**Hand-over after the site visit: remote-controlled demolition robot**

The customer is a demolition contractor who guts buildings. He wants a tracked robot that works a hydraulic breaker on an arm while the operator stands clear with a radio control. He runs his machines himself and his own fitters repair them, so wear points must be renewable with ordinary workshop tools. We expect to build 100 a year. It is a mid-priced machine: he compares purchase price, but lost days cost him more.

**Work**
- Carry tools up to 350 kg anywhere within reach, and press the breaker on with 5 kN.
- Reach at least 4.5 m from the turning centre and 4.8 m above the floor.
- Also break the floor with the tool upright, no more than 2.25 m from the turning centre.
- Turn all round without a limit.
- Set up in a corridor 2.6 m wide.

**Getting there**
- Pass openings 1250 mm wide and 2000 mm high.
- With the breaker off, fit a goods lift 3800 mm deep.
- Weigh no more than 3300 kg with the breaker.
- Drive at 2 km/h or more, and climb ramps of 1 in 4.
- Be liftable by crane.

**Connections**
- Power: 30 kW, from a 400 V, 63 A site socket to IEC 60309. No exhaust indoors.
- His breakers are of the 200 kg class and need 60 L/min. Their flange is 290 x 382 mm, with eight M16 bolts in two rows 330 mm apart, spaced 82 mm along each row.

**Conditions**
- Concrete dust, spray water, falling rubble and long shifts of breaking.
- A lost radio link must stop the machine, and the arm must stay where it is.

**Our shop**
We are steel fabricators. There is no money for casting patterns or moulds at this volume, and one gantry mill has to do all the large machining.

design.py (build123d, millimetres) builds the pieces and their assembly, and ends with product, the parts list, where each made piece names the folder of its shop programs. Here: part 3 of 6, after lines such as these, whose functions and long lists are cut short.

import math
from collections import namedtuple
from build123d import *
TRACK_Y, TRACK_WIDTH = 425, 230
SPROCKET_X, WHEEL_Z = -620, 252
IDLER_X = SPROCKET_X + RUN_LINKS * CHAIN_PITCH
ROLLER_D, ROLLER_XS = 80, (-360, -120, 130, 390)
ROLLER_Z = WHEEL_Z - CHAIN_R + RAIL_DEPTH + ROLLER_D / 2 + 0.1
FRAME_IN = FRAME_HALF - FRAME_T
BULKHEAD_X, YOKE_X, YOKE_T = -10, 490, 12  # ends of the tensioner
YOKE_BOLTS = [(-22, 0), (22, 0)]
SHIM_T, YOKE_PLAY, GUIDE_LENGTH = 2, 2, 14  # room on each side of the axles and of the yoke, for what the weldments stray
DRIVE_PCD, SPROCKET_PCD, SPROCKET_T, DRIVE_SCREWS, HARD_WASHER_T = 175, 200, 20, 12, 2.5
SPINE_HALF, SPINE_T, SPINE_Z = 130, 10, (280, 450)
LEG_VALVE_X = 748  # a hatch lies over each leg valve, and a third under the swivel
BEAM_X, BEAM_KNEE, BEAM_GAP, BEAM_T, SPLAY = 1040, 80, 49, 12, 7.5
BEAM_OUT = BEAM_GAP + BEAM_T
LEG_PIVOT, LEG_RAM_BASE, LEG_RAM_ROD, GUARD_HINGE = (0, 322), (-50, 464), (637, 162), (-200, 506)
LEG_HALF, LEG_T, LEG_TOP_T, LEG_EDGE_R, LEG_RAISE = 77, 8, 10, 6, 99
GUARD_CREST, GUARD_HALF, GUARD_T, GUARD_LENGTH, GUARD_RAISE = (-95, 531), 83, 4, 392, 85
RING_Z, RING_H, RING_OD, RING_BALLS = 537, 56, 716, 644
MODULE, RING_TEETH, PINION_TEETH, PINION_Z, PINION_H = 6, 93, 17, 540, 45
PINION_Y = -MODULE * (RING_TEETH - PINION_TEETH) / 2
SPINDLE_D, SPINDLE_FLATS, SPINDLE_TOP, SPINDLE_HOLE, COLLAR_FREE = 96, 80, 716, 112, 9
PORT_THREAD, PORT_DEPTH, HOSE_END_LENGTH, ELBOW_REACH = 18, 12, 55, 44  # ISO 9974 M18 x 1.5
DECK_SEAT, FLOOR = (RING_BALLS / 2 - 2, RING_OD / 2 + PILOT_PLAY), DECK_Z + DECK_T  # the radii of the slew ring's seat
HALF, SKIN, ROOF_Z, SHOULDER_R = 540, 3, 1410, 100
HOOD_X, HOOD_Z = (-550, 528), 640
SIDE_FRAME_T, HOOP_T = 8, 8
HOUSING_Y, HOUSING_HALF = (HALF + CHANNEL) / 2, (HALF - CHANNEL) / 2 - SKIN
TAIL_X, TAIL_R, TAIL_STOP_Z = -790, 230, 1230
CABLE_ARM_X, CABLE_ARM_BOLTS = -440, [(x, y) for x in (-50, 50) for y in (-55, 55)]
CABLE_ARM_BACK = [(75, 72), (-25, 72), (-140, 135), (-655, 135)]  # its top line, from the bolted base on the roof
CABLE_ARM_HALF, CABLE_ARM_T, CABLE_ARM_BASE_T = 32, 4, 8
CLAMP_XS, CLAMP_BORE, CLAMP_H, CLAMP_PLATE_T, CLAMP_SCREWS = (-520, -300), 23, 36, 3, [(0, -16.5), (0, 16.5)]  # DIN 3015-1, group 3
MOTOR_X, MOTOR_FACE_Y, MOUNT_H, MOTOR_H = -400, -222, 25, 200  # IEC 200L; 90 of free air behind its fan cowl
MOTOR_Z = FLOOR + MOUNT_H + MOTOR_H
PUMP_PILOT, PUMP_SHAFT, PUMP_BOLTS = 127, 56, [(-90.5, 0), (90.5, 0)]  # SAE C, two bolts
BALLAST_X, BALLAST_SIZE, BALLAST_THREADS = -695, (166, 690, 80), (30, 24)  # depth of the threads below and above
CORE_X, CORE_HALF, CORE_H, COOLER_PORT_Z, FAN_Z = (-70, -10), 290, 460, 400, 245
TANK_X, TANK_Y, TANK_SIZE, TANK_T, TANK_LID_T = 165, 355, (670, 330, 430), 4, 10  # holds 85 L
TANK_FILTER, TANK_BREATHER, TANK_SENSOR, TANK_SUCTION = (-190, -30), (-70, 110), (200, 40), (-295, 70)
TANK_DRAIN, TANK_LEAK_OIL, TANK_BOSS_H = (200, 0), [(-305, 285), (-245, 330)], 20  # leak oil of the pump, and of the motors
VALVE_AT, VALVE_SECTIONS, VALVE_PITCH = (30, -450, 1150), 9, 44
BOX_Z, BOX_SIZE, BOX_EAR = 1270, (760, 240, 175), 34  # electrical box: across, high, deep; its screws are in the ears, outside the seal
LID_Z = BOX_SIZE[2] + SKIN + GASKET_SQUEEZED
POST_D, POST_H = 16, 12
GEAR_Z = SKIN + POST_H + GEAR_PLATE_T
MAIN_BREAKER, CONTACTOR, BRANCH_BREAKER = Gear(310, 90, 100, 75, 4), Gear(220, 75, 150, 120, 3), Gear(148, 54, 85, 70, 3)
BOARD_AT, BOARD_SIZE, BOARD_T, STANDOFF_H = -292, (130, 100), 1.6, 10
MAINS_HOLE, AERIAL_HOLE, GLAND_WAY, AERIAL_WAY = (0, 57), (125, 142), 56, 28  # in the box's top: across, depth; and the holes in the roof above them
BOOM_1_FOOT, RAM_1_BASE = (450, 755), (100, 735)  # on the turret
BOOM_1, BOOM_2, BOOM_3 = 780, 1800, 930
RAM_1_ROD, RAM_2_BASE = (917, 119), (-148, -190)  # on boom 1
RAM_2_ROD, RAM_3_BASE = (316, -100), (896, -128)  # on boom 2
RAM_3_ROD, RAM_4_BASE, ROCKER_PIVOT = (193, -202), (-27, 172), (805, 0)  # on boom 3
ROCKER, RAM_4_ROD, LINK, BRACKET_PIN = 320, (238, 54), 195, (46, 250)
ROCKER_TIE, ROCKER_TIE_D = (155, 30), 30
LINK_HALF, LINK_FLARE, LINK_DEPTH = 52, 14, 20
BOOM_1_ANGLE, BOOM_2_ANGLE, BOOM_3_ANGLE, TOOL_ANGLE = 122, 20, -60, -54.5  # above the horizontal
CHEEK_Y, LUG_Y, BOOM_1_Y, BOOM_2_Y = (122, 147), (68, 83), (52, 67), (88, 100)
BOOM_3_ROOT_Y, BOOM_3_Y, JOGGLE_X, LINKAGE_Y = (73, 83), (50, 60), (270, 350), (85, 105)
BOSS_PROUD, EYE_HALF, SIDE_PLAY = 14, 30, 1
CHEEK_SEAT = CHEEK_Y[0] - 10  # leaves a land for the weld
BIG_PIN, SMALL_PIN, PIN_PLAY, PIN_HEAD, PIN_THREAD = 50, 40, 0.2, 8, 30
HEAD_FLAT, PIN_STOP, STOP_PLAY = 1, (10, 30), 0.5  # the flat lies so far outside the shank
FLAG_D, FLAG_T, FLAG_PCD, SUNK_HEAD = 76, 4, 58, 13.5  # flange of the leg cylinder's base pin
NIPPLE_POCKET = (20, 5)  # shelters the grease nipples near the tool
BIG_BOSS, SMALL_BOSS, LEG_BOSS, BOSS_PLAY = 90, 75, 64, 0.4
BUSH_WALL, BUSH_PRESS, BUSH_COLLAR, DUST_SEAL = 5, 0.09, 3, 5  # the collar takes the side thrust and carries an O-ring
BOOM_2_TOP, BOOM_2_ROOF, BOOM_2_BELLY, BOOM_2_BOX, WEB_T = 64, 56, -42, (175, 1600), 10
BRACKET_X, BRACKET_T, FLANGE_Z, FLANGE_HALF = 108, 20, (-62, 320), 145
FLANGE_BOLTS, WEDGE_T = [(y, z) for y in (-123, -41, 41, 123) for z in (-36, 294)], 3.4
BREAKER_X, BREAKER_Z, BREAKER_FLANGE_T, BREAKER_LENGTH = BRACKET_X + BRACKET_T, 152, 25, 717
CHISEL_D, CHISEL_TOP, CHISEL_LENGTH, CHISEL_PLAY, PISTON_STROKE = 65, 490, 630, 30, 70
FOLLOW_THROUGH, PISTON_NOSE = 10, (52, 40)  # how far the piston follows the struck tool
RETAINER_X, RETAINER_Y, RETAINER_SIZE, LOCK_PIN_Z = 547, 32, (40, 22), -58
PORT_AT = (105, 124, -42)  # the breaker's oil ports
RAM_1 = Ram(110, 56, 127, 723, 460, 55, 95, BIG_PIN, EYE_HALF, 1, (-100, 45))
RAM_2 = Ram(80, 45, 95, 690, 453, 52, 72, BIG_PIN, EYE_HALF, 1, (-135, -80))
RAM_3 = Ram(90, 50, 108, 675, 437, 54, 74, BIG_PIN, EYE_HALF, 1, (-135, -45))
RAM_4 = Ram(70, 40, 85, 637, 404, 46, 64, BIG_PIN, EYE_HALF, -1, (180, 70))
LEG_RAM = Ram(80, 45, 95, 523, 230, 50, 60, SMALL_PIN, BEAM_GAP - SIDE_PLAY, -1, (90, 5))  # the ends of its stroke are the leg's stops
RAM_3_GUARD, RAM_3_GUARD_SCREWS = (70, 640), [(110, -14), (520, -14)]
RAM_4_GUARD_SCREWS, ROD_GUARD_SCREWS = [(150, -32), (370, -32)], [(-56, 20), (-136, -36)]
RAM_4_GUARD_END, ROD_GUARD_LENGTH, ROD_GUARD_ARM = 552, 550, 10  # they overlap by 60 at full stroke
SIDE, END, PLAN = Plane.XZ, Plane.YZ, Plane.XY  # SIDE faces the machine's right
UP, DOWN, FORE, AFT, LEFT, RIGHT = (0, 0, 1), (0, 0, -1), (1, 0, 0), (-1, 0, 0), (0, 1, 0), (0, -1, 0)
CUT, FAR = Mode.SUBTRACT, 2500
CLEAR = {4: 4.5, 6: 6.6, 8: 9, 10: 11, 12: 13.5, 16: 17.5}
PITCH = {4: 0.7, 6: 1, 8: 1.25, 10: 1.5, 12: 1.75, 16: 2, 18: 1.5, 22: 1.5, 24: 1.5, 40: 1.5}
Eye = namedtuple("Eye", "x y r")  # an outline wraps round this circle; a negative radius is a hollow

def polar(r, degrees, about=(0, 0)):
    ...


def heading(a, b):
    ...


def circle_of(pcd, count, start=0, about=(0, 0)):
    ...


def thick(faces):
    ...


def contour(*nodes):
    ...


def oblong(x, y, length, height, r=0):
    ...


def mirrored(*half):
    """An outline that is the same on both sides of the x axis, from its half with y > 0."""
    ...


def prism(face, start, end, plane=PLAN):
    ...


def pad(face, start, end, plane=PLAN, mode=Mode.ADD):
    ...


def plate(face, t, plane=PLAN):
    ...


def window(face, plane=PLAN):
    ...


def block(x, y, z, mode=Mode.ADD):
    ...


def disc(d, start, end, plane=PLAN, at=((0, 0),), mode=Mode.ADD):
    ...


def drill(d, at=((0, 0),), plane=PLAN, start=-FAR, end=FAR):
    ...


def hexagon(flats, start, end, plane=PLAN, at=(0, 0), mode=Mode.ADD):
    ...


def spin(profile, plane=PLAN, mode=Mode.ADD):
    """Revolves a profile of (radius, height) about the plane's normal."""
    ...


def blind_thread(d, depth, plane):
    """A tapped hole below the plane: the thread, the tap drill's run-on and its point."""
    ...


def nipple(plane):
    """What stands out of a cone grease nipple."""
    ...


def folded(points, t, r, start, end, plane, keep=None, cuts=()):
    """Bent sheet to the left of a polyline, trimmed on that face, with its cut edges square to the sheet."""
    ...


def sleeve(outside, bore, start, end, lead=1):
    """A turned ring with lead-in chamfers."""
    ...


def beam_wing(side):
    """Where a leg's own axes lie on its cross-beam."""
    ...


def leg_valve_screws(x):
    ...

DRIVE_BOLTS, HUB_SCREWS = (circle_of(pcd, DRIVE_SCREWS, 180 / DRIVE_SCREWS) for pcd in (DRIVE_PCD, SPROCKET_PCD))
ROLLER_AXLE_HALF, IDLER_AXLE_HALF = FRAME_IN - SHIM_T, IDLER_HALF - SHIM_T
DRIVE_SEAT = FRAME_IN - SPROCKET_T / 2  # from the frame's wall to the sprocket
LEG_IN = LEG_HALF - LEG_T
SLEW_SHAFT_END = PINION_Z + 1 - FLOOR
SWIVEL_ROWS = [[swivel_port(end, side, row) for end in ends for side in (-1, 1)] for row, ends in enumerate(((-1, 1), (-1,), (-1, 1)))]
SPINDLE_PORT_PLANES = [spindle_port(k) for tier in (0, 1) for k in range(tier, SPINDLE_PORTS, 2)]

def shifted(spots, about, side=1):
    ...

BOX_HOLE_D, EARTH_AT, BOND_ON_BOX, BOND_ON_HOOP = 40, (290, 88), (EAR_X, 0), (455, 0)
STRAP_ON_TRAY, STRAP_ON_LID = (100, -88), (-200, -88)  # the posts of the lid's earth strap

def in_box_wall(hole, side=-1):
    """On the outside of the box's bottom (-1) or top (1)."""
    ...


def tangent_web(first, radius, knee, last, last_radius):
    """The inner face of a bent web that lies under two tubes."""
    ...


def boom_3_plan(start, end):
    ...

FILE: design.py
def make_boom_3_belly():
    line = tangent_web((0, 0), BIG_BOSS / 2, (420, -70), ROCKER_PIVOT, SMALL_BOSS / 2)
    with BuildPart() as part:
        folded(line, WEB_T, 25, -100, 100, SIDE, prism(boom_3_plan(-100, FAR), -FAR, FAR))
    return part.part


def make_rocker():
    with BuildPart() as part:
        plate(contour(Eye(0, 0, 48), Eye(125, -50, -65), Eye(ROCKER, 0, 46), Eye(*RAM_4_ROD, 47), (95, 108, 200)), thick(LINKAGE_Y), SIDE)
        drill(SMALL_BOSS + BOSS_PLAY, [(0, 0), (ROCKER, 0), RAM_4_ROD], SIDE)
    return part.part


def make_rocker_tie():
    with BuildPart() as part:
        disc(ROCKER_TIE_D, -LINKAGE_Y[0], LINKAGE_Y[0])
    return part.part


def make_link_web():
    with BuildPart() as part:
        plate(oblong(LINK / 2, 0, LINK, 2 * LINK_DEPTH), 12, SIDE)
        drill(SMALL_BOSS + BOSS_PLAY, [(0, 0), (LINK, 0)], SIDE)
    return part.part


def make_link_face():
    end = math.sqrt((SMALL_BOSS / 2) ** 2 - LINK_DEPTH**2)
    with BuildPart() as part:
        pad(mirrored((LINK - end, LINK_HALF + LINK_FLARE), (end, LINK_HALF)), LINK_DEPTH, LINK_DEPTH + WEB_T)
    return part.part


def make_bracket_ear():
    with BuildPart() as part:
        plate(contour(Eye(0, 0, 50), (BRACKET_X, -12), (BRACKET_X, 270), Eye(*BRACKET_PIN, 47), (25, 130, 90)), thick(LINKAGE_Y), SIDE)
        drill(SMALL_BOSS + BOSS_PLAY, [(0, 0), BRACKET_PIN], SIDE)
    return part.part


def make_bracket_plate():
    port, (rear, front) = BREAKER_Z + PORT_AT[2], FLANGE_Z
    right = [(FLANGE_HALF, rear, 20), (FLANGE_HALF, port - 70, 20), Eye(135, port, 46), (FLANGE_HALF, port + 70, 20), (FLANGE_HALF, front, 20)]
    left = [Eye(-n.x, n.y, n.r) if isinstance(n, Eye) else (-n[0], *n[1:]) for n in reversed(right)]
    with BuildPart() as part:
        pad(contour(*right, *left), 0, BRACKET_T, END)
        drill(54, [(-132, port), (132, port)], END)  # for the breaker's hoses
        drill(CLEAR[16], FLANGE_BOLTS, END)
    return part.part


# ---------------------------------------------------------------- bosses, tubes, bushes and pins
def boss(outside, pin, inner, faces):
    """It reaches from `inner` out through a side plate."""
    with BuildPart() as part:
        sleeve(outside, pin, 0, faces[1] + BOSS_PROUD - inner)
    return part.part


RAM_SEAT = EYE_HALF + SIDE_PLAY


def make_cheek_boss():
    return boss(BIG_BOSS, BIG_PIN, CHEEK_SEAT, CHEEK_Y)


def make_boom_1_boss():
    return boss(BIG_BOSS, BIG_PIN, RAM_SEAT, BOOM_1_Y)


def make_lug_boss():
    return boss(BIG_BOSS, BIG_PIN, RAM_SEAT, CHEEK_Y)


def make_fork_boss():
    return boss(BIG_BOSS, BIG_PIN, BOOM_2_Y[0], BOOM_2_Y)


def make_boom_2_boss():
    return boss(BIG_BOSS, BIG_PIN, RAM_SEAT, BOOM_2_Y)


def make_boom_3_boss():
    return boss(BIG_BOSS, BIG_PIN, RAM_SEAT, BOOM_3_ROOT_Y)


def make_linkage_boss():
    return boss(SMALL_BOSS, SMALL_PIN, LINKAGE_Y[0], LINKAGE_Y)


def make_rocker_boss():
    return boss(SMALL_BOSS, SMALL_PIN, RAM_SEAT, LINKAGE_Y)


def make_leg_boss():
    return boss(LEG_BOSS, SMALL_PIN, LEG_IN, (LEG_IN, LEG_HALF))


def pivot_tube(outside, pin, half, sunk=0):
    """Takes a bush at each end; the grease goes into the room between them."""
    with BuildPart() as part:
        sleeve(outside, pin + 2 * BUSH_WALL, SIDE_PLAY + BUSH_COLLAR - half, half - SIDE_PLAY - BUSH_COLLAR)
        drill(10, plane=END, start=0)
        if sunk:
            drill(NIPPLE_POCKET[0], plane=END, start=outside / 2 - sunk)
    return part.part


def make_foot_tube():
    return pivot_tube(BIG_BOSS, BIG_PIN, CHEEK_SEAT)


def make_boom_tube():
    return pivot_tube(BIG_BOSS, BIG_PIN, BOOM_2_Y[0])


def make_linkage_tube():
    return pivot_tube(SMALL_BOSS, SMALL_PIN, LINKAGE_Y[0], NIPPLE_POCKET[1])


def make_leg_tube():
    return pivot_tube(SMALL_BOSS, SMALL_PIN, LEG_IN)


def collar_d(pin):
    return pin + 2 * BUSH_WALL + 6


def bush(pin):
    bore, seat, collar = pin / 2, (pin + BUSH_PRESS) / 2 + BUSH_WALL, collar_d(pin) / 2
    with BuildPart() as part:
        spin([(bore + 1, -pin), (seat - 1, -pin), (seat, 1 - pin), (seat, -BUSH_COLLAR), (collar, -BUSH_COLLAR), (collar, 0), (bore + 1, 0), (bore, -1), (bore, 1 - pin)])
    return part.part


def make_big_bush():
    return bush(BIG_PIN)


def make_small_bush():
    return bush(SMALL_PIN)


def dust_seal(pin):
    """Drawn free; tube and boss squeeze it by 20 %."""
    with BuildPart() as part:
        Torus((collar_d(pin) + DUST_SEAL) / 2, DUST_SEAL / 2)
    return part.part


def make_big_seal():
    return dust_seal(BIG_PIN)


def make_small_seal():
    return dust_seal(SMALL_PIN)

def pin(size, half):
    """A head with a flat at one end, and a thread for the cap's bolt at the other."""
    r, head, end = (size - PIN_PLAY) / 2, size / 2 + 7, half + 0.5
    with BuildPart() as part:
        spin([(0, -half - PIN_HEAD), (head - 2, -half - PIN_HEAD), (head, 2 - half - PIN_HEAD), (head, -half), (r, -half), (r, end - 2), (r - 2, end), (0, end)])
        block((-head, -size / 2 - HEAD_FLAT), (-head, head), (-half - PIN_HEAD, -half), CUT)
        blind_thread(16, PIN_THREAD, PLAN.offset(end))
    return part.part


def make_foot_pin():
    return pin(BIG_PIN, CHEEK_Y[1] + BOSS_PROUD)


def make_boom_1_pin():
    return pin(BIG_PIN, BOOM_1_Y[1] + BOSS_PROUD)


def make_boom_2_pin():
    return pin(BIG_PIN, BOOM_2_Y[1] + BOSS_PROUD)


def make_boom_3_pin():
    return pin(BIG_PIN, BOOM_3_ROOT_Y[1] + BOSS_PROUD)


def make_linkage_pin():
    return pin(SMALL_PIN, LINKAGE_Y[1] + BOSS_PROUD)


def make_leg_pin():
    return pin(SMALL_PIN, LEG_HALF + BOSS_PROUD)


FLAG_SCREWS, FLAG_TOP = circle_of(FLAG_PCD, 4, 45), BEAM_OUT + FLAG_T


def make_leg_ram_pin():
    """Its flange is screwed to the beam; the rising leg passes over it."""
    r, end, head = (SMALL_PIN - PIN_PLAY) / 2, BEAM_OUT - 0.5, FLAG_D / 2
    with BuildPart() as part:
        spin([(0, -FLAG_TOP), (head - 1, -FLAG_TOP), (head, 1 - FLAG_TOP), (head, -BEAM_OUT), (r, -BEAM_OUT), (r, end - 1), (r - 1, end), (0, end)])
        with Locations(Plane((0, 0, -FLAG_TOP), z_dir=(0, 0, -1))), Locations(*FLAG_SCREWS):
            CounterSinkHole(CLEAR[6] / 2, SUNK_HEAD / 2, FLAG_T + 1, 90)
    return part.part


def pin_stop():
    """Welded on the boss, against the flat of the pin's head, so that the pin turns in the bushes only."""
    with BuildPart() as part:
        pad(oblong(-PIN_STOP[0] / 2, 0, *PIN_STOP, 2), 0, PIN_HEAD)
    return part.part


def make_pin_stop():
    return pin_stop()


def make_arm_pin_stop():
    return pin_stop()


def make_leg_pin_stop():
    """A half moon that ends flush with the slim boss, and is welded along its back."""
    with BuildPart() as part:
        disc(LEG_BOSS, 0, PIN_HEAD, at=[(SMALL_PIN / 2 + HEAD_FLAT + STOP_PLAY, 0)])
        block((-LEG_BOSS, 0), (-PIN_STOP[1] / 2 - 3, PIN_STOP[1] / 2 + 3), (0, PIN_HEAD), Mode.INTERSECT)
    return part.part


def pin_cap(size):
    with BuildPart() as part:
        sleeve(size + 14, CLEAR[16], 0, PIN_HEAD)
    return part.part


def make_big_cap():
    return pin_cap(BIG_PIN)


def make_small_cap():
    return pin_cap(SMALL_PIN)


def make_black_cap():
    return pin_cap(SMALL_PIN)


def make_grease_nipple():
    with BuildPart() as part:
        disc(10, -5.5, 0)
        nipple(PLAN)
    return part.part


# ---------------------------------------------------------------- cylinders
RAM_FLOOR, PORT_BLOCK, LEG_PORT_BLOCK, GLAND_PORT_BLOCK = 62, (115, 185), (58, 112), (425, 520)


def ram_end(ram):
    return RAM_FLOOR + ram.stroke + ram.piston + ram.gland


def ram_eye(pin, half, greased):
    """Bushed with bronze; `greased` is the direction of its nipple."""
    outside = pin + (34 if pin == BIG_PIN else 26)
    disc(outside, -half, half, SIDE)
    x, z = polar(1, greased)
    nipple(Plane(Vector(x, 0, z) * (outside / 2 - 0.7), x_dir=LEFT, z_dir=(x, 0, z)))
    drill(pin, plane=SIDE)


def barrel(ram, saddle=(), saddle_half=0):
    """Along x from the base pin, with its load-holding valve and the pipe to the far end."""
    r, end = ram.barrel / 2, ram_end(ram)
    slim, shoulder = BOOM_1_Y[0] - 4, end - ram.gland + 4  # the head of cylinder 1 goes between the sides of boom 1
    collar = [(r, end - 65), (r + 1.5, end - 65), (r + 1.5, end - 25), (r - 3, end - 25), (r - 3, end - 3), (r - 6, end)]  # and the gland, screwed into it
    head = [(r, shoulder), (slim, shoulder + 20), (slim, end - 3), (slim - 3, end)] if ram is RAM_1 else collar
    spin([(0, 26), (28, 26), (29, 46), (r, 56), *head, (0, end)], END)
    ram_eye(ram.pin, ram.half, ram.nipples[0])
    if ram is LEG_RAM:
        block(LEG_PORT_BLOCK, (-30, 30), (-r - 13, 0))
    else:
        valve, port = (GLAND_PORT_BLOCK, RAM_FLOOR + 10) if ram is RAM_4 else (PORT_BLOCK, end - ram.gland - 5)
        block(valve, (-30, 30), sorted((0, ram.ports * (r + 22))))
        disc(14, *sorted((valve[0], port)), END, [(0, ram.ports * (r + 10))])
        block((port - 10, port + 10), (-11, 11), sorted((0, ram.ports * (r + 20))))
    for x, z in saddle:
        block((x - 13, x + 13), (-saddle_half, saddle_half), (z - 13, z + 13))
    for side in (-1, 1) if saddle else ():
        drill(8, saddle, SIDE, *sorted((side * saddle_half, side * (saddle_half - 12))))
    drill(ram.bore, plane=END, start=RAM_FLOOR, end=end - ram.gland)
    drill(ram.rod + 0.1, plane=END, start=RAM_FLOOR)


def rod(ram, pin, half):
    """Along x, up to its pin."""
    tail = RAM_FLOOR - ram.closed
    disc(ram.bore - 0.1, tail, tail + ram.piston, END)
    disc(ram.rod, tail, -pin / 2 - 2, END)
    ram_eye(pin, half, ram.nipples[1])


def make_ram_1_barrel():
    with BuildPart() as part:
        barrel(RAM_1)
    return part.part


def make_ram_1_rod():
    with BuildPart() as part:
        rod(RAM_1, BIG_PIN, EYE_HALF)
    return part.part


def make_ram_2_barrel():
    with BuildPart() as part:
        barrel(RAM_2)
    return part.part


def make_ram_2_rod():
    with BuildPart() as part:
        rod(RAM_2, BIG_PIN, EYE_HALF)
    return part.part


RAM_3_GUARD_HALF, RAM_4_GUARD_HALF, ROD_GUARD_HALF = 66, 66, 60


def make_ram_3_barrel():
    with BuildPart() as part:
        barrel(RAM_3, RAM_3_GUARD_SCREWS, RAM_3_GUARD_HALF - GUARD_T)
    return part.part


def make_ram_3_rod():
    with BuildPart() as part:
        rod(RAM_3, BIG_PIN, EYE_HALF)
    return part.part


def make_ram_4_barrel():
    with BuildPart() as part:
        barrel(RAM_4, RAM_4_GUARD_SCREWS, RAM_4_GUARD_HALF - GUARD_T)
    return part.part


def make_ram_4_rod():
    half = ROD_GUARD_HALF - GUARD_T
    with BuildPart() as part:
        rod(RAM_4, SMALL_PIN, EYE_HALF)
        block((-56, -44), (-half, half), (-22, 38))  # with an arm on each side, it carries the rod's guard
        for side in (-1, 1):
            faces = sorted((side * half, side * (half - ROD_GUARD_ARM)))
            pad(contour((-44, 38), (-68, 38), Eye(*ROD_GUARD_SCREWS[1], 12), (-44, -22)), *faces, SIDE)
            drill(8, ROD_GUARD_SCREWS, SIDE, *faces)
    return part.part


def make_leg_ram_barrel():
    with BuildPart() as part:
        barrel(LEG_RAM)
    return part.part


def make_leg_ram_rod():
    with BuildPart() as part:
        rod(LEG_RAM, SMALL_PIN, LEG_IN - SIDE_PLAY)
    return part.part


def channel_guard(half, back, outline, screws):
    """A folded channel over a cylinder; its back lies at `back` above the axis."""
    side = math.copysign(1, back)
    line = [(side * half, -side * 100), (side * half, back), (-side * half, back), (-side * half, -side * 100)]
    folded(line, GUARD_T, GUARD_T, -700, 700, END, prism(contour(*outline), -100, 100, SIDE))
    drill(CLEAR[8], screws, SIDE)


def make_ram_3_guard():
    rear, front = RAM_3_GUARD
    with BuildPart() as part:
        channel_guard(RAM_3_GUARD_HALF, -64, [(rear, -70), (front, -70), (front, -50), (front - 55, 6, 10), (rear, 6, 10)], RAM_3_GUARD_SCREWS)
    return part.part


def make_ram_4_guard():
    (rear, z), (front, _) = RAM_4_GUARD_SCREWS
    skirt = [(68, -26, 10), (rear - 30, -26, 10), (rear - 14, z - 14, 8), (front + 14, z - 14, 8), (front + 30, -26, 10), (RAM_4_GUARD_END, -26, 10)]
    with BuildPart() as part:
        channel_guard(RAM_4_GUARD_HALF, 60, [(26, 65), (26, 48), *skirt, (RAM_4_GUARD_END, 65)], RAM_4_GUARD_SCREWS)
    return part.part


def make_rod_guard():
    x, z = ROD_GUARD_SCREWS[1]
    skirt = [(-ROD_GUARD_LENGTH, -14, 10), (x - 30, -14, 10), (x - 12, z - 14, 8), (x + 14, z - 14, 10), (-42, -14, 10)]
    with BuildPart() as part:
        channel_guard(ROD_GUARD_HALF, 54, [(-ROD_GUARD_LENGTH, 60), *skirt, (-42, 60)], ROD_GUARD_SCREWS)
    return part.part


# ---------------------------------------------------------------- breaker
NOSE_X, IMPACT_X, PISTON_LENGTH, BUSH_X = BREAKER_LENGTH - 80, CHISEL_TOP - CHISEL_PLAY, 300, 610


def retainer_section(y, play=0.0):
    return oblong(RETAINER_X, y, RETAINER_SIZE[0] + play, RETAINER_SIZE[1] + play, 7)


def make_breaker():
    """Along x from the top of its flange; z is its front."""
    rows = [(20, 74, -108, 118), (110, 68, -102, 102), (260, 66, -98, 90), (400, 65, -88, 83), (530, 66, -96, 80), (NOSE_X + 5, 67, -80, 76)]  # x, half width, back, front
    rear, front = (z - BREAKER_Z for z in FLANGE_Z)
    port_x, port_y, port_z = PORT_AT
    flange = [(FLANGE_HALF, rear, 18), (FLANGE_HALF, rear + 62, 18), (88, port_z - 55, 20), (88, port_z + 55, 20), (FLANGE_HALF, front - 110, 18), (FLANGE_HALF, front, 18)]
    section = lambda x, half, back, top: END.offset(x).from_local_coords(contour((-half, back, 16), (half, back, 16), (half, top, 52), (-half, top, 52)))
    collar = lambda x, size: END.offset(x).from_local_coords(oblong(0, -10, size, size, 14))
    with BuildPart() as part:
        loft([section(*row) for row in rows])
        loft([section(BREAKER_FLANGE_T - 1, 86, -122, 124), section(BREAKER_FLANGE_T + 30, 68, -102, 108)])  # blends into the flange
        pad(contour((385, 100), (405, 68, 30), (NOSE_X + 10, 68), (NOSE_X + 10, 100)), -100, 100, SIDE, CUT)  # the flat of the lower front
        pad(contour(*flange, *[(-n[0], *n[1:]) for n in reversed(flange)]), 0, BREAKER_FLANGE_T, END)
        loft([collar(NOSE_X - 14, 128), collar(NOSE_X, 156), collar(BREAKER_LENGTH, 156)], ruled=True)
        lobe = contour((port_x, port_z - 45, 16), (port_x + 140, port_z + 12, 30), (port_x, port_z + 92, 16))
        plate(lobe, 2 * port_y + 44, SIDE)
        for side in (-1, 1):  # a rib blends each lobe into the front
            rib = [SIDE.offset(side * y).from_local_coords(oblong(port_x + 26, port_z + z, 44, 60, 20)) for y, z in ((port_y + 10, 52), (30, 105))]
            loft(rib)
        plate(contour((RETAINER_X - 90, -60), (RETAINER_X - 25, -100, 40), (RETAINER_X + 45, -100, 40), (NOSE_X - 10, -60)), 130, SIDE)  # boss of the lock pin
        spin([(0, -60), (80, -60), (80, -132, 10), (40, -146, 30), (0, -146)], Plane((205, 0, 0)))  # accumulator cover
        for side in (-1, 1):
            ends = sorted((side * (port_y + 10), side * FAR))
            drill(18, [(port_x + 20, port_z - 18), (port_x + 20, port_z + 58)], SIDE, *ends)
            drill(28, [(port_x + 72, port_z + 15)], SIDE, *ends)
            drill(24, [(side * port_y, port_z)], END, port_x, port_x + 16)
            pad(contour((275, -45, 8), (600, -45, 8), (600, 24, 8), (275, 34, 8)), *sorted((side * 63, side * 80)), SIDE, CUT)  # sunk side panel
            drill(20, [(RETAINER_X, LOCK_PIN_Z)], SIDE, *sorted((side * 61, side * 80)))
            pad(retainer_section(side * RETAINER_Y, 0.4), LOCK_PIN_Z - 15.2, 100, mode=CUT)
        for spot in circle_of(126, 10, about=(205, 0)):
            drill(14, [spot], end=-128)
        drill(CLEAR[16], shifted(FLANGE_BOLTS, (0, -BREAKER_Z)), END, end=BREAKER_FLANGE_T)
        drill(60.1, plane=END, start=IMPACT_X - PISTON_LENGTH - PISTON_STROKE - 2, end=IMPACT_X - PISTON_NOSE[1] + FOLLOW_THROUGH + 2)
        drill(68.1, plane=END, start=IMPACT_X - 170 - PISTON_STROKE, end=IMPACT_X - 110 + FOLLOW_THROUGH)
        drill(PISTON_NOSE[0] + 0.4, plane=END, start=IMPACT_X - PISTON_NOSE[1])  # the thrust ring, on which the fed tool seats
        drill(CHISEL_D + 0.4, plane=END, start=IMPACT_X)
        drill(85, plane=END, start=BUSH_X)
        drill(12, [(RETAINER_X, LOCK_PIN_Z)], SIDE)
    return part.part


def make_breaker_bush():
    with BuildPart() as part:
        spin([(CHISEL_D / 2 + 0.2, BUSH_X), (42.5, BUSH_X), (42.5, BREAKER_LENGTH), (48, BREAKER_LENGTH), (48, BREAKER_LENGTH + 44), (44, BREAKER_LENGTH + 48), (CHISEL_D / 2 + 0.2, BREAKER_LENGTH + 48)], END)
    return part.part


def make_breaker_piston():
    with BuildPart() as part:
        disc(60, IMPACT_X - PISTON_LENGTH, IMPACT_X - PISTON_NOSE[1], END)
        disc(PISTON_NOSE[0], IMPACT_X - PISTON_NOSE[1], IMPACT_X, END)
        disc(68, IMPACT_X - 170, IMPACT_X - 110, END)
    return part.part


def make_retainer_bar():
    with BuildPart() as part:
        pad(retainer_section(0), LOCK_PIN_Z - 15, 60)
        drill(12.4, [(RETAINER_X, LOCK_PIN_Z)], SIDE)
    return part.part


def make_lock_pin():
    with BuildPart() as part:
        sleeve(12, 7, -60, 60, 0.6)
    return part.part


CHISEL_FLAT = (RETAINER_X - RETAINER_SIZE[0] / 2 - CHISEL_TOP, RETAINER_X + RETAINER_SIZE[0] / 2 + CHISEL_PLAY + 10 - CHISEL_TOP)  # the bars catch blank blows only
CHISEL_WAIST, CHISEL_FLAT_R, CHISEL_CONE, CHISEL_TIP = RETAINER_Y - RETAINER_SIZE[1] / 2 - 0.5, 4, 115, 4


def make_moil_point():
    r = CHISEL_D / 2
    with BuildPart() as part:
        spin([(0, 0), (r - 3, 0), (r, 3), (r, CHISEL_LENGTH - CHISEL_CONE), (CHISEL_TIP / 2, CHISEL_LENGTH), (0, CHISEL_LENGTH)], END)
        for side in (-1, 1):
            window(oblong(sum(CHISEL_FLAT) / 2, side * (CHISEL_WAIST + r), thick(CHISEL_FLAT), CHISEL_D, CHISEL_FLAT_R))  # for the retainer bars
    return part.part


def make_hose_end():
    with BuildPart() as part:
        spin([(0, -14), (12, -14), (12, 0), (14, 0), (14, 40), (17, 40), (17, 82), (0, 82)])
        hexagon(32, 0, 12)
        hexagon(32, 16, 36)
    return part.part


def make_small_hose_end():
    with BuildPart() as part:
        spin([(0, -14), (12, -14), (12, 0), (9, 0), (9, 28), (11, 28), (11, 55), (0, 55)])
        hexagon(32, 0, 10)
        hexagon(22, 12, 26)
    return part.part


# ---------------------------------------------------------------- screws and nuts
HEX_HEAD = {6: (10, 4), 8: (13, 5.3), 10: (16, 6.4), 12: (18, 7.5), 16: (24, 10)}  # across flats, height


def hex_bolt(d, length):
    flats, height = HEX_HEAD[d]
    with BuildPart() as part:
        hexagon(flats, 0, height)
        spin([(0, 0), (0.6 * flats, 0), (0.6 * flats, height - 0.06 * flats), (0.48 * flats, height), (0, height)], mode=Mode.INTERSECT)
        disc(d, -length, 0)
    return part.part


def socket_screw(d, length):
    with BuildPart() as part:
        disc({4: 7, 8: 13, 12: 18}[d], 0, d)
        disc(d, -length, 0)
        hexagon({4: 3, 8: 6, 12: 10}[d], 0.45 * d, d, mode=CUT)
    return part.part


SUNK_SCREW = 13.44  # head of ISO 10642 M6


def make_flag_screw():
    with BuildPart() as part:
        spin([(0, -SCREWS["Flag screw"][2]), (3, -SCREWS["Flag screw"][2]), (3, 3 - SUNK_SCREW / 2), (SUNK_SCREW / 2, 0), (0, 0)])
        hexagon(4, -2.5, 0, mode=CUT)
    return part.part


def nut(d):
    with BuildPart() as part:
        hexagon(HEX_HEAD[d][0], 0, 0.92 * d)
        disc(0.92 * HEX_HEAD[d][0], 0.92 * d, 1.22 * d)
        drill(d)
    return part.part


SCREWS = {  # name: standard, thread, length. Those in tapped holes are set with thread-locker
    "Roller bolt": ("ISO4017", 16, 35), "Idler bolt": ("ISO4017", 16, 50), "Yoke bolt": ("ISO4017", 12, 30), "Drive bolt": ("ISO4017", 12, 30), "Hub screw": ("ISO4762", 12, 40),
    "Cover screw": ("ISO4017", 8, 12), "Unit bolt": ("ISO4017", 10, 25), "Short bolt": ("ISO4017", 10, 20), "Guard bolt": ("ISO4017", 12, 140), "Ring screw": ("ISO4762", 12, 55),
    "Deck bolt": ("ISO4017", 12, 40), "Slew drive screw": ("ISO4762", 12, 35), "Pin bolt": ("ISO4017", 16, 30), "Pump bolt": ("ISO4017", 16, 40), "Ring bolt": ("ISO4017", 12, 60),
    "Small screw": ("ISO4017", 6, 12), "Foot bolt": ("ISO4017", 10, 30), "Box screw": ("ISO4762", 8, 12), "Gear screw": ("ISO4762", 4, 8),
    "Tank screw": ("ISO4017", 8, 16), "Flag screw": ("ISO10642", 6, 12), "Clamp screw": ("ISO4017", 6, 40), "Earth screw": ("ISO4017", 6, 12), "Flange bolt": ("ISO4017", 16, 70),
}


def make_roller_bolt():
    return hex_bolt(*SCREWS["Roller bolt"][1:])


def make_idler_bolt():
    return hex_bolt(*SCREWS["Idler bolt"][1:])


def make_yoke_bolt():
    return hex_bolt(*SCREWS["Yoke bolt"][1:])


def make_drive_bolt():
    return hex_bolt(*SCREWS["Drive bolt"][1:])


def make_hub_screw():
    return socket_screw(*SCREWS["Hub screw"][1:])


def make_ring_bolt():
    return hex_bolt(*SCREWS["Ring bolt"][1:])


def make_unit_bolt():
    return hex_bolt(*SCREWS["Unit bolt"][1:])


def make_short_bolt():
    return hex_bolt(*SCREWS["Short bolt"][1:])


def make_guard_bolt():
    return hex_bolt(*SCREWS["Guard bolt"][1:])


def make_ring_screw():
    return socket_screw(*SCREWS["Ring screw"][1:])


def make_deck_bolt():
    return hex_bolt(*SCREWS["Deck bolt"][1:])


def make_slew_drive_screw():
    return socket_screw(*SCREWS["Slew drive screw"][1:])


def make_pin_bolt():
    return hex_bolt(*SCREWS["Pin bolt"][1:])


def make_pump_bolt():
    return hex_bolt(*SCREWS["Pump bolt"][1:])


def make_cover_screw():
    return hex_bolt(*SCREWS["Cover screw"][1:])


def make_small_screw():
    return hex_bolt(*SCREWS["Small screw"][1:])


def make_foot_bolt():
    return hex_bolt(*SCREWS["Foot bolt"][1:])


def make_box_screw():
    return socket_screw(*SCREWS["Box screw"][1:])


def make_gear_screw():
    return socket_screw(*SCREWS["Gear screw"][1:])


def make_tank_screw():
    return hex_bolt(*SCREWS["Tank screw"][1:])


def make_clamp_screw():
    return hex_bolt(*SCREWS["Clamp screw"][1:])


def make_earth_screw():
    return hex_bolt(*SCREWS["Earth screw"][1:])


def make_flange_bolt():
    return hex_bolt(*SCREWS["Flange bolt"][1:])


def make_guard_nut():
    return nut(12)


def make_weld_nut():
    with BuildPart() as part:
        hexagon(14, 0, 6.5)
        drill(8)
    return part.part


def make_gauge_nut():
    with BuildPart() as part:
        hexagon(17, 0, 8)
        drill(10)
    return part.part


def make_small_weld_nut():
    with BuildPart() as part:
        hexagon(11, 0, 5)
        drill(6)
    return part.part


def make_lock_nut():
    return nut(16)


def make_flange_nut():
    # Class 10, on bolts of class 10.9
    with BuildPart() as part:
        hexagon(HEX_HEAD[16][0], 0, 14.8)
        drill(16)
    return part.part


def make_hard_washer():
    # Under the drive bolts and hub screws, which are of class 10.9 and tightened to 115 N m on seats that are left unpainted
    with BuildPart() as part:
        disc(24, 0, HARD_WASHER_T)
        drill(13)
    return part.part


def make_wedge_washer():
    with BuildPart() as part:
        disc(25.4, 0, WEDGE_T)
        drill(17)
    return part.part


# ---------------------------------------------------------------- where the links stand
class Site:
    """A set of axes that is fixed to one body; the copies that go in together share one."""

    def __init__(self, body, place):
        self.body, self.place = body, place

    def at(self, place, body=None):
        return Site(body or self.body, self.place * place)

    def point(self, *xyz):
        """Takes x, y, z, or x, z in the middle plane."""
        return [round(v, 3) for v in (self.place * Pos(xyz if len(xyz) == 3 else (xyz[0], 0, xyz[1]))).position]

    def way(self, *xyz):
        return [round(v, 6) for v in (Location((0, 0, 0), self.place.orientation) * Pos(xyz)).position]


def pitched(spot, degrees):
    return Pos(spot[0], 0, spot[1]) * Rot(0, -degrees, 0)


def seen_from(site, other, spot):
    """Where a point of another site lies in this one's middle plane."""
    there = (site.place.inverse() * other.place * Pos(spot[0], 0, spot[1])).position
    return there.X, there.Z


def facing(x, y, z, way):
    """Puts a piece's origin at a point, with its z axis along `way`."""
    return Plane((x, y, z), x_dir=(0, 1, 0) if abs(way[0]) > 0.9 else (1, 0, 0), z_dir=way).location


HERE = Pos(0, 0, 0)


def both(y, *spots):
    """On both sides of the middle plane, pointing outward."""
    return [facing(x, side * y, z, (0, side, 0)) for x, z in spots for side in (-1, 1)]


def pair(faces):
    return [Pos(0, side * sum(faces) / 2, 0) for side in (-1, 1)]


def standing(spots, z, way=UP):
    return [facing(x, y, z, way) for x, y in spots]


def ram_sites(name, parent, base, child, pin):
    end = seen_from(parent, child, pin)
    barrel_site = parent.at(pitched(base, heading(base, end)), name + " barrel")
    return barrel_site, barrel_site.at(Pos(math.dist(base, end), 0, 0), name + " rod")


CHASSIS = Site("frame", Rot(0, 0, -90))  # the arm points to -y
TURRET = CHASSIS.at(HERE, "turret")
ARM_1 = TURRET.at(pitched(BOOM_1_FOOT, BOOM_1_ANGLE), "boom 1")
ARM_2 = ARM_1.at(pitched((BOOM_1, 0), BOOM_2_ANGLE - BOOM_1_ANGLE), "boom 2")
ARM_3 = ARM_2.at(pitched((BOOM_2, 0), BOOM_3_ANGLE - BOOM_2_ANGLE), "boom 3")
TOOL = ARM_3.at(pitched((BOOM_3, 0), TOOL_ANGLE - BOOM_3_ANGLE), "tool")
LINK_END = seen_from(ARM_3, TOOL, BRACKET_PIN)
SPAN = math.dist(ROCKER_PIVOT, LINK_END)
ROCKER_ANGLE = heading(ROCKER_PIVOT, LINK_END) + math.degrees(math.acos((ROCKER**2 + SPAN**2 - LINK**2) / (2 * ROCKER * SPAN)))
ROCKERS = ARM_3.at(pitched(ROCKER_PIVOT, ROCKER_ANGLE), "rocker")
TOOL_LINK = ROCKERS.at(pitched((ROCKER, 0), heading((ROCKER, 0), seen_from(ROCKERS, TOOL, BRACKET_PIN))), "link")
BREAKER = TOOL.at(Pos(BREAKER_X, 0, BREAKER_Z))
PISTON, CHISEL = BREAKER.at(HERE, "piston"), BREAKER.at(Pos(CHISEL_TOP, 0, 0), "moil point")
BARREL_1, ROD_1 = ram_sites("ram 1", TURRET, RAM_1_BASE, ARM_1, RAM_1_ROD)
BARREL_2, ROD_2 = ram_sites("ram 2", ARM_1, RAM_2_BASE, ARM_2, RAM_2_ROD)
BARREL_3, ROD_3 = ram_sites("ram 3", ARM_2, RAM_3_BASE, ARM_3, RAM_3_ROD)
BARREL_4, ROD_4 = ram_sites("ram 4", ARM_3, RAM_4_BASE, ROCKERS, RAM_4_ROD)

SIDES = {"right": -1, "left": 1}
HATCHES = [*[CHASSIS.at(Pos(end * LEG_VALVE_X, 0, SPINE_Z[1])) for end in (-1, 1)], CHASSIS.at(facing(0, 0, SPINE_Z[0], DOWN))]
SWIVEL_PORTS = [CHASSIS.at(Pos(0, 0, SPINE_Z[1])) for row in SWIVEL_ROWS]
SPINDLE = TURRET.at(Pos(0, 0, SPINE_Z[1]))
BEAMS = [CHASSIS.at(Rot(0, 0, turn) * Pos(BEAM_X, 0, 0)) for turn in (0, 180)]
Corner = namedtuple("Corner", "name beam wing leg guard barrel rod front pin")
CORNERS = []
for end, beam in zip(("front", "rear"), BEAMS):
    for hand, side in SIDES.items():
        name, side = f"{end} {hand}", side if end == "front" else -side
        wing = beam.at(beam_wing(side))
        leg = wing.at(HERE, name + " leg")
        base_pin = wing.at(facing(LEG_RAM_BASE[0], 0, LEG_RAM_BASE[1], (0, side, 0)))
        CORNERS.append(Corner(name, beam, wing, leg, wing.at(HERE, name + " guard"), *ram_sites(name, wing, LEG_RAM_BASE, leg, LEG_RAM_ROD), (0, -SIDES[hand], 0), base_pin))
WINGS, LEGS, GUARDS = [c.wing for c in CORNERS], [c.leg for c in CORNERS], [c.guard for c in CORNERS]

Track = namedtuple("Track", "name side frame yoke drive hub idler rollers")
TRACKS = []
for hand, side in SIDES.items():
    frame = CHASSIS.at(Pos(0, side * TRACK_Y, 0))
    drive = frame.at(facing(SPROCKET_X, -side * FRAME_IN, WHEEL_Z, (0, side, 0)))
    yoke = frame.at(Pos(IDLER_X, 0, WHEEL_Z))
    rollers = [frame.at(facing(x, 0, ROLLER_Z, RIGHT), f"{hand} roller {k + 1}") for k, x in enumerate(ROLLER_XS)]
    TRACKS.append(Track(hand, side, frame, yoke, drive, drive.at(HERE, hand + " sprocket"), yoke.at(facing(0, 0, 0, RIGHT), hand + " idler"), rollers))
FRAMES, YOKES, DRIVES, HUBS = ([getattr(t, field) for t in TRACKS] for field in ("frame", "yoke", "drive", "hub"))

SWIVEL_FORK, SLEW_DRIVE = TURRET.at(Pos(0, 0, FLOOR)), TURRET.at(Pos(0, PINION_Y, FLOOR))
PINION = SLEW_DRIVE.at(Rot(0, 0, -90), "slew pinion")
MOTOR = TURRET.at(Pos(MOTOR_X, MOTOR_FACE_Y, MOTOR_Z))
ROTOR, PUMP = MOTOR.at(HERE, "motor rotor"), MOTOR.at(HERE)
COOLER = TURRET.at(Pos(BALLAST_X, 0, FLOOR + BALLAST_SIZE[2]))
FAN = COOLER.at(facing(0, 0, FAN_Z, FORE), "cooler fan")
TANK = TURRET.at(Pos(TANK_X, TANK_Y, FLOOR + MOUNT_H))
TANK_TOP = TANK.at(Pos(0, 0, TANK_SIZE[2] + TANK_LID_T))
VALVES = TURRET.at(Pos(VALVE_AT))
BOX = TURRET.at(facing(HOOD_X[0] + HOOP_T, 0, BOX_Z, FORE))
LID, GEAR, EARTH = BOX.at(Pos(0, 0, LID_Z)), BOX.at(Pos(0, 0, GEAR_Z)), BOX.at(Pos(*EARTH_AT, SKIN + POST_H))
BONDS = [BOX.at(Pos(*BOND_ON_BOX, SKIN + POST_H)), BOX.at(Pos(BOND_ON_HOOP))]
LID_STRAP = [BOX.at(Pos(*STRAP_ON_TRAY, SKIN + POST_H) * Rot(0, 0, 180)), LID.at(facing(*STRAP_ON_LID, -POST_H, DOWN))]
GLAND, AERIAL, HANDLE = BOX.at(in_box_wall(MAINS_HOLE, 1)), BOX.at(in_box_wall(AERIAL_HOLE, 1)), LID.at(Pos(MAIN_BREAKER.at, 0, SKIN))
BOARD = GEAR.at(Pos(BOARD_AT, 0, STANDOFF_H))
HOUSINGS = [TURRET.at(Pos(0, side * HOUSING_Y, 0)) for side in SIDES.values()]
HOODS = [TURRET.at(HERE) for side in SIDES.values()]
TAIL = TURRET.at(HERE)
STOP = TAIL.at(facing(TAIL_X, 0, TAIL_STOP_Z, AFT))
CABLE_ARM = TURRET.at(Pos(CABLE_ARM_X, 0, ROOF_Z))
CLAMPS = [CABLE_ARM.at(facing(x, 0, CABLE_ARM_BACK[-1][1] - CABLE_ARM_T, DOWN)) for x in CLAMP_XS]
DRAIN = TANK.at(facing(*TANK_DRAIN, -TANK_BOSS_H, DOWN))
SUCTION = TANK.at(facing(TANK_SUCTION[0], -TANK_SIZE[1] / 2, TANK_SUCTION[1], RIGHT))
LEAK_OIL, CASE_DRAIN = (TANK.at(facing(x, -TANK_SIZE[1] / 2 - TANK_BOSS_H, z, RIGHT)) for x, z in TANK_LEAK_OIL)
MAINS_PLUG = CHASSIS.at(facing(-1530, -260, 52, FORE))
CABLE_RESTS = [(-640, 84), (-400, 88), (-190, 88)]

# Pins: the site's z axis points to the cap.
Pin = namedtuple("Pin", "link site make cap half")
PIN_SIZES = {make_big_cap: BIG_PIN, make_small_cap: SMALL_PIN, make_black_cap: SMALL_PIN}


def pinned(site, spot, make, cap, faces, way=RIGHT, turn=0):
    return Pin(site, site.at(facing(spot[0], 0, spot[1], way) * Rot(0, 0, turn)), make, cap, faces[1] + BOSS_PROUD)


PINS = {
    "ram 1 base": pinned(TURRET, RAM_1_BASE, make_foot_pin, make_big_cap, CHEEK_Y, LEFT, 180),  # its stop lies in front, out of the slew drive's way
    "boom 1": pinned(TURRET, BOOM_1_FOOT, make_foot_pin, make_big_cap, CHEEK_Y, LEFT),  # these two are drawn out away from the tank
    "ram 1 rod": pinned(ARM_1, RAM_1_ROD, make_boom_1_pin, make_big_cap, BOOM_1_Y),
    "ram 2 base": pinned(ARM_1, RAM_2_BASE, make_boom_1_pin, make_big_cap, BOOM_1_Y),
    "boom 2": pinned(ARM_2, (0, 0), make_boom_2_pin, make_big_cap, BOOM_2_Y),
    "ram 2 rod": pinned(ARM_2, RAM_2_ROD, make_boom_2_pin, make_big_cap, BOOM_2_Y),
    "ram 3 base": pinned(ARM_2, RAM_3_BASE, make_boom_2_pin, make_big_cap, BOOM_2_Y),
    "boom 3": pinned(ARM_2, (BOOM_2, 0), make_boom_2_pin, make_big_cap, BOOM_2_Y),
    "ram 3 rod": pinned(ARM_3, RAM_3_ROD, make_boom_3_pin, make_big_cap, BOOM_3_ROOT_Y),
    "ram 4 base": pinned(ARM_3, RAM_4_BASE, make_boom_3_pin, make_big_cap, BOOM_3_ROOT_Y),
    "rocker": pinned(ROCKERS, (0, 0), make_linkage_pin, make_small_cap, LINKAGE_Y),
    "ram 4 rod": pinned(ROCKERS, RAM_4_ROD, make_linkage_pin, make_small_cap, LINKAGE_Y),
    "link": pinned(ROCKERS, (ROCKER, 0), make_linkage_pin, make_small_cap, LINKAGE_Y),
    "tool": pinned(TOOL, (0, 0), make_linkage_pin, make_small_cap, LINKAGE_Y),
    "link end": pinned(TOOL, BRACKET_PIN, make_linkage_pin, make_small_cap, LINKAGE_Y),
    **{f"{c.name} {what}": pinned(c.leg, spot, make_leg_pin, make_black_cap, (LEG_IN, LEG_HALF), c.front) for c in CORNERS for what, spot in (("leg", LEG_PIVOT), ("rod", LEG_RAM_ROD))},
}

# Pivot tubes: the site's x axis points to the grease nipple.
Tube = namedtuple("Tube", "link site make outside size half")


def tubed(link, spot, nipple, make, outside, size, half):
    return Tube(link, link.at(pitched(spot, nipple) * facing(0, 0, 0, RIGHT)), make, outside, size, half - SIDE_PLAY)


TUBES = [
    tubed(ARM_1, (0, 0), 180, make_foot_tube, BIG_BOSS, BIG_PIN, CHEEK_SEAT),
    tubed(ARM_1, (BOOM_1, 0), -20, make_boom_tube, BIG_BOSS, BIG_PIN, BOOM_2_Y[0]),
    tubed(ARM_3, (0, 0), 180, make_boom_tube, BIG_BOSS, BIG_PIN, BOOM_2_Y[0]),
    tubed(ARM_3, ROCKER_PIVOT, -45, make_linkage_tube, SMALL_BOSS, SMALL_PIN, LINKAGE_Y[0]),
    tubed(ARM_3, (BOOM_3, 0), 45, make_linkage_tube, SMALL_BOSS, SMALL_PIN, LINKAGE_Y[0]),
    *[tubed(TOOL_LINK, (x, 0), 90, make_linkage_tube, SMALL_BOSS, SMALL_PIN, LINKAGE_Y[0]) for x in (0, LINK)],
    *[tubed(wing, LEG_PIVOT, -110, make_leg_tube, SMALL_BOSS, SMALL_PIN, LEG_IN) for wing in WINGS],
]

Copy = namedtuple("Copy", "name piece site place")
COPIES, SHAPES = [], {}

def fit(make, sites, *places):
    """Copies of a piece: at each place on each site."""
    piece = make.__name__[5:].replace("_", " ").capitalize()
    shape = SHAPES[piece] = SHAPES.get(piece) or make()
    fitted = []
    for site in sites if isinstance(sites, list) else [sites]:
        for place in places or [HERE]:
            COPIES.append(Copy(f"{piece}-{sum(c.piece == piece for c in COPIES) + 1}", piece, site, site.place * place))
            fitted.append(COPIES[-1].place * shape)
    return fitted


def each(items, copies):
    return [copy for item in items for copy in copies(item)]


def pins(make):
    return fit(make, [p.site for p in PINS.values() if p.make is make])


def caps(make):
    return each([p for p in PINS.values() if p.cap is make], lambda p: fit(make, p.site, Pos(0, 0, p.half + 0.5)))


def tubes(make):
    return fit(make, [t.site for t in TUBES if t.make is make])


def bushes(make, size):
    return each([t for t in TUBES if t.size == size], lambda t: fit(make, t.site, Pos(0, 0, t.half), facing(0, 0, -t.half, DOWN)))


def seals(make, size):
    middle = (BUSH_COLLAR - SIDE_PLAY) / 2
    return each([t for t in TUBES if t.size == size], lambda t: fit(make, t.site, Pos(0, 0, t.half - middle), facing(0, 0, middle - t.half, DOWN)))


def pin_stops(make, *links):
    beside_head = lambda p: facing(-PIN_SIZES[p.cap] / 2 - HEAD_FLAT - STOP_PLAY, 0, -p.half, DOWN)
    return each([p for p in PINS.values() if p.link in links], lambda p: fit(make, p.site, beside_head(p)))


def ring_of(pcd, count, start, z, way=UP):
    return standing(circle_of(pcd, count, start), z, way)


# ---------------------------------------------------------------- pieces
BLACK, ORANGE, YELLOW, GREY, ZINC = "#17181b paint", "#f0500f paint", "#f6d312 paint", "light grey paint", "zinc steel"
S235, S355, ALLOY = "mild steel S235", "structural steel S355", "alloy steel 42CrMo4"
STOCK = [  # material, finish, pieces
    (S355, BLACK, "Spine bottom, Spine side, Spine top, Hatch frame, Lashing eye, Cross member, Beam back, Beam face, Beam top, Beam bottom, Pedestal, Pedestal gusset, Ring flange, Frame inner wall, "
                  "Frame outer wall, Slide plate, Frame roof, Frame bulkhead, Drive rib, Yoke bridge, Yoke cheek, Leg side, Leg top, Leg end, Lifting bar, Foot, Leg boss, Leg tube, Guard knuckle, Deck, Cheek, Cheek boss, "
                  "Ram lug, Lug boss, Black cap"),
    (S235, BLACK, "Spine hatch, Beam hatch, Pin stop, Leg pin stop, Track skid, Roller guard, Leg belly, Leg guard, Guard cap, Guard stop, Ring hatch, Swivel arm, Side frame, Hoop, Hood lug, Valve stand, Stand rib, Ballast, Inner slab, Outer slab, Tank shell, Tank inner side, Tank outer side, "
                  "Tank baffle, Tank lid, Tank cover, Tank foot, Tank boss, Suction spigot, Housing front, Housing outer side, Housing inner side, Housing floor, Grille, Lamp pocket, Lamp pocket side, "
                  "Tail wall, Tail screen, Tail sill, Tail lug, Tail slope, Tail cap, Ram 3 guard, Ram 4 guard, Rod guard"),
    (S235, GREY, "Box tray, Box end, Box rim, Box post, Box lid"),
    (S235, ZINC, "Gear plate"),
    (S235, ORANGE, "Tension hatch, Roof plate, Right hood, Left hood, Hood nose, Cable arm base, Cable arm side, Cable arm back, Cable rest, Coupling shield, Shield gusset, Deflector, "
                   "Hose guide, Coupling bracket, Arm pin stop"),
    (S355, ORANGE, "Boom 1 side, Boom 1 back, Boom 1 front, Boom 1 boss, Boom 2 side, Boom 2 roof, Boom 2 belly, Boom 2 diaphragm, Fork boss, Boom 2 boss, Boom 3 right side, Boom 3 left side, "
                   "Boom 3 roof, Boom 3 belly, Boom 3 boss, Rocker, Rocker tie, Linkage boss, Rocker boss, Link web, Link face, Bracket plate, Bracket ear, Foot tube, Boom tube, Linkage tube, Big cap, Small cap"),
    ("wear steel 450 HB", BLACK, "Sprocket"),
    ("steel C45", "blackened steel", "Idler guide"),
    (ALLOY, "blackened steel", "Slew pinion, Moil point"),
    (ALLOY, ORANGE, "Foot pin, Boom 1 pin, Boom 2 pin, Boom 3 pin, Linkage pin"),
    (ALLOY, BLACK, "Leg pin, Leg ram pin"),
    ("phosphor bronze", "bronze", "Big bush, Small bush"),
    ("FR4", "green", "Relay board"),
]
SAME_SHAPE = {"Black cap": "Small cap", "Arm pin stop": "Pin stop"}
MADE = {name: {"folder": SAME_SHAPE.get(name, name).lower().replace(" ", "_"), "material": material, "finish": finish} for material, finish, names in STOCK for name in names.split(", ")}
for name in ("Right hood", "Left hood"):
    MADE[name]["inside"] = BLACK

SEAMS = {  # piece: what it is welded to
    "Spine side": "Spine bottom, Spine top, Beam back, Cross member", "Hatch frame": "Spine bottom, Spine top", "Lashing eye": "Spine bottom", "Lifting bar": "Leg side, Leg end",
    "Beam back": "Spine bottom, Spine top, Beam top, Beam bottom, Leg tube, Guard stop", "Beam face": "Beam top, Beam bottom, Leg tube, Guard stop",
    "Inner slab": "Cross member", "Outer slab": "Cross member", "Pedestal": "Spine top, Ring flange", "Pedestal gusset": "Spine top, Pedestal, Ring flange", "Frame inner wall": "Cross member, Frame roof, Frame bulkhead",
    "Frame outer wall": "Frame roof, Frame bulkhead, Slide plate", "Drive rib": "Frame inner wall, Cross member", "Track skid": "Frame roof", "Yoke bridge": "Yoke cheek",
    "Leg side": "Leg top, Leg belly, Leg end, Foot, Leg boss", "Foot": "Leg belly, Leg end", "Guard cap": "Leg guard, Guard knuckle",
    "Deck": "Cheek, Ram lug, Side frame, Valve stand, Stand rib", "Valve stand": "Stand rib", "Cheek": "Cheek boss, Lug boss", "Ram lug": "Lug boss", "Hoop": "Side frame, Roof plate, Hood lug",
    "Tank shell": "Tank inner side, Tank outer side, Tank baffle, Tank lid, Tank foot, Tank boss", "Tank inner side": "Tank lid, Tank boss, Suction spigot", "Tank outer side": "Tank lid",
    "Box tray": "Box end, Box rim, Box post", "Box rim": "Box end, Box post", "Weld nut": "Lamp pocket", "Gauge nut": "Tank shell", "Small weld nut": "Housing front", "Clamp plate": "Cable arm back",
    "Housing front": "Housing outer side, Housing inner side, Grille, Lamp pocket side", "Housing floor": "Housing outer side, Housing inner side", "Lamp pocket": "Lamp pocket side",
    "Hood nose": "Right hood, Left hood", "Tail wall": "Tail screen, Tail slope, Tail sill, Tail lug", "Tail slope": "Tail cap", "Cable arm side": "Cable arm base, Cable arm back, Cable rest",
    "Boom 1 side": "Boom 1 back, Boom 1 front, Boom 1 boss, Foot tube, Boom tube, Hose guide",
    "Boom 2 side": "Boom 2 roof, Boom 2 belly, Boom 2 diaphragm, Fork boss, Boom 2 boss, Coupling shield, Shield gusset, Deflector, Hose guide, Coupling bracket", "Coupling shield": "Shield gusset",
    **{f"Boom 3 {hand} side": "Boom 3 roof, Boom 3 belly, Boom 3 boss, Boom tube, Linkage tube" for hand in SIDES},
    "Rocker": "Linkage boss, Rocker boss, Rocker tie", "Link web": "Linkage tube, Link face", "Bracket ear": "Bracket plate, Linkage boss",
    "Pin stop": "Cheek boss, Lug boss", "Leg pin stop": "Leg boss", "Arm pin stop": "Boom 1 boss, Fork boss, Boom 2 boss, Boom 3 boss, Linkage boss, Rocker boss",
}


def threads(d, start, end, at=((0, 0),), plane=PLAN, male=False, pitch=None):
    ends = lambda spot, height: [round(v, 3) for v in plane.from_local_coords((*spot, height))]
    return [{"male": male, "d": d, "pitch": pitch or PITCH[d], "from": ends(spot, start), "to": ends(spot, end)} for spot in at]


def mirrored_threads(d, half, depth, at=((0, 0),), plane=PLAN):
    return threads(d, half, half - depth, at, plane) + threads(d, -half, depth - half, at, plane)


def port_thread(port):
    return threads(PORT_THREAD, 0, -PORT_DEPTH - 2, plane=port)


def unit(name, **parts):
    """The pieces of one bought unit, each with its finish, kilograms and threads."""
    return {piece.replace("_", " ").capitalize(): {"bought": name, "finish": finish, "grams": round(1000 * kg, 1), **({"threads": sum(tapped, [])} if tapped else {})}
            for piece, (finish, kg, *tapped) in parts.items()}


def cylinder(ram):
    return f"double-acting hydraulic cylinder {ram.bore}/{ram.rod} x {ram.stroke}, 210 bar, with load-holding valve, and bronze-bushed eyes with grease nipples"


BOUGHT = {
    **{name: {"bought": f"{standard} M{d}x{length}"} for name, (standard, d, length) in SCREWS.items()},
    **{name: {"bought": "{} M{}x{} 10.9".format(*SCREWS[name])} for name in ("Drive bolt", "Hub screw")},
    "Hard washer": {"bought": "ISO7089 M12 300 HV"}, "Guard nut": {"bought": "ISO7040 M12"}, "Lock nut": {"bought": "ISO7040 M16"}, "Flange nut": {"bought": "ISO4032 M16"},
    "Big seal": {"bought": f"ORING {collar_d(BIG_PIN)}x{DUST_SEAL}"}, "Small seal": {"bought": f"ORING {collar_d(SMALL_PIN)}x{DUST_SEAL}"},
    **unit("pair of wedge-locking washers M16, 25.4 x 3.4, hardened", wedge_washer=(ZINC, 0.007)),
    **unit("steel track chain, 90 mm pitch, 38 links with 230 mm double-grouser shoes", track=("#2a2a2c paint", 93)),
    **unit("sealed oil-filled track roller 80 mm", roller=(BLACK, 3.4), roller_axle=("steel", 1.1, mirrored_threads(16, ROLLER_AXLE_HALF, 32))),
    **unit(f"steel shim washer 17 x 35 x {SHIM_T}, from a set of 0.5 to 3.5 mm", axle_shim=("steel", 0.012)),
    **unit("sealed oil-filled track idler 260 mm", idler=(BLACK, 15), idler_axle=("steel", 0.9, mirrored_threads(16, IDLER_AXLE_HALF, 32))),
    **unit("grease track tensioner with recoil spring", tensioner=(BLACK, 11, threads(16, 0, 32, plane=END), threads(12, YOKE_X - BULKHEAD_X, YOKE_X - BULKHEAD_X - 24, YOKE_BOLTS, END))),
    **unit("hydraulic travel motor with planetary gearbox 45:1 and spring brake, 2 kN m", travel_drive=(BLACK, 18, threads(12, 0, 18, DRIVE_BOLTS)),
           travel_hub=(BLACK, 14, threads(12, DRIVE_SEAT, DRIVE_SEAT - 18, HUB_SCREWS))),
    **unit("two-section solenoid valve block 24 V 30 W, 210 bar", leg_valve=(ZINC, 9, threads(10, 0, 22, leg_valve_screws(0)))),
    **unit(cylinder(LEG_RAM), leg_ram_barrel=(BLACK, 12), leg_ram_rod=("chrome", 9)),
    **unit(cylinder(RAM_1), ram_1_barrel=(BLACK, 26), ram_1_rod=("chrome", 17)),
    **unit(cylinder(RAM_2), ram_2_barrel=(BLACK, 15.5), ram_2_rod=("chrome", 10.5)),
    **unit(cylinder(RAM_3), ram_3_barrel=(BLACK, 20, mirrored_threads(8, RAM_3_GUARD_HALF - GUARD_T, 12, RAM_3_GUARD_SCREWS, SIDE)), ram_3_rod=("chrome", 12.5)),
    **unit(cylinder(RAM_4), ram_4_barrel=(BLACK, 13.5, mirrored_threads(8, RAM_4_GUARD_HALF - GUARD_T, 12, RAM_4_GUARD_SCREWS, SIDE)),
           ram_4_rod=("chrome", 8.5, mirrored_threads(8, ROD_GUARD_HALF - GUARD_T, ROD_GUARD_ARM, ROD_GUARD_SCREWS, SIDE))),
    **unit(f"four-point ball slewing ring {RING_OD} mm with lip seals, centring rim and four grease nipples, inner teeth module {MODULE} x {RING_TEETH}", ring_inner=("steel", 28),
           ring_outer=("steel", 27)),
    **unit("orbital hydraulic slew motor with planetary gearbox and spring brake, 1.2 kN m, spline shaft 8 x 36 x 42", slew_drive=(BLACK, 21), slew_shaft=("steel", 2, threads(16, SLEW_SHAFT_END, SLEW_SHAFT_END + 34))),
    **unit("hydraulic swivel, 7 passages, with 12-way slip ring", swivel=(BLACK, 18, *map(port_thread, sum(SWIVEL_ROWS, []))), swivel_spindle=("steel", 13, *map(port_thread, SPINDLE_PORT_PLANES))),
    **unit("straight hose end with swivel nut and adapter M18x1.5, 315 bar", swivel_hose_end=(ZINC, 0.13, threads(PORT_THREAD, 0, -PORT_DEPTH, male=True))),
    **unit("elbow hose end with swivel nut and adapter M18x1.5, 315 bar", swivel_elbow=(ZINC, 0.16, threads(PORT_THREAD, 0, -PORT_DEPTH, male=True))),
    **unit(f"soft EPDM sealing strip 15 x {COLLAR_FREE}", swivel_collar=("black rubber", 0.04)),
    **unit("three-phase pump motor IEC 200L with feet, SAE C pad and hollow spline shaft, 30 kW, 400 V, 57 A, 1470 rpm, IP55, with thermistors",
           motor=("#3f5f7f paint", 185, threads(16, 0, -26, PUMP_BOLTS, SIDE)), motor_rotor=("steel", 65)),
    **unit("load-sensing axial piston pump 63 cm3, 190 bar, SAE C, with power regulator set to 28 kW", pump=(BLACK, 24), pump_shaft=("steel", 5)),
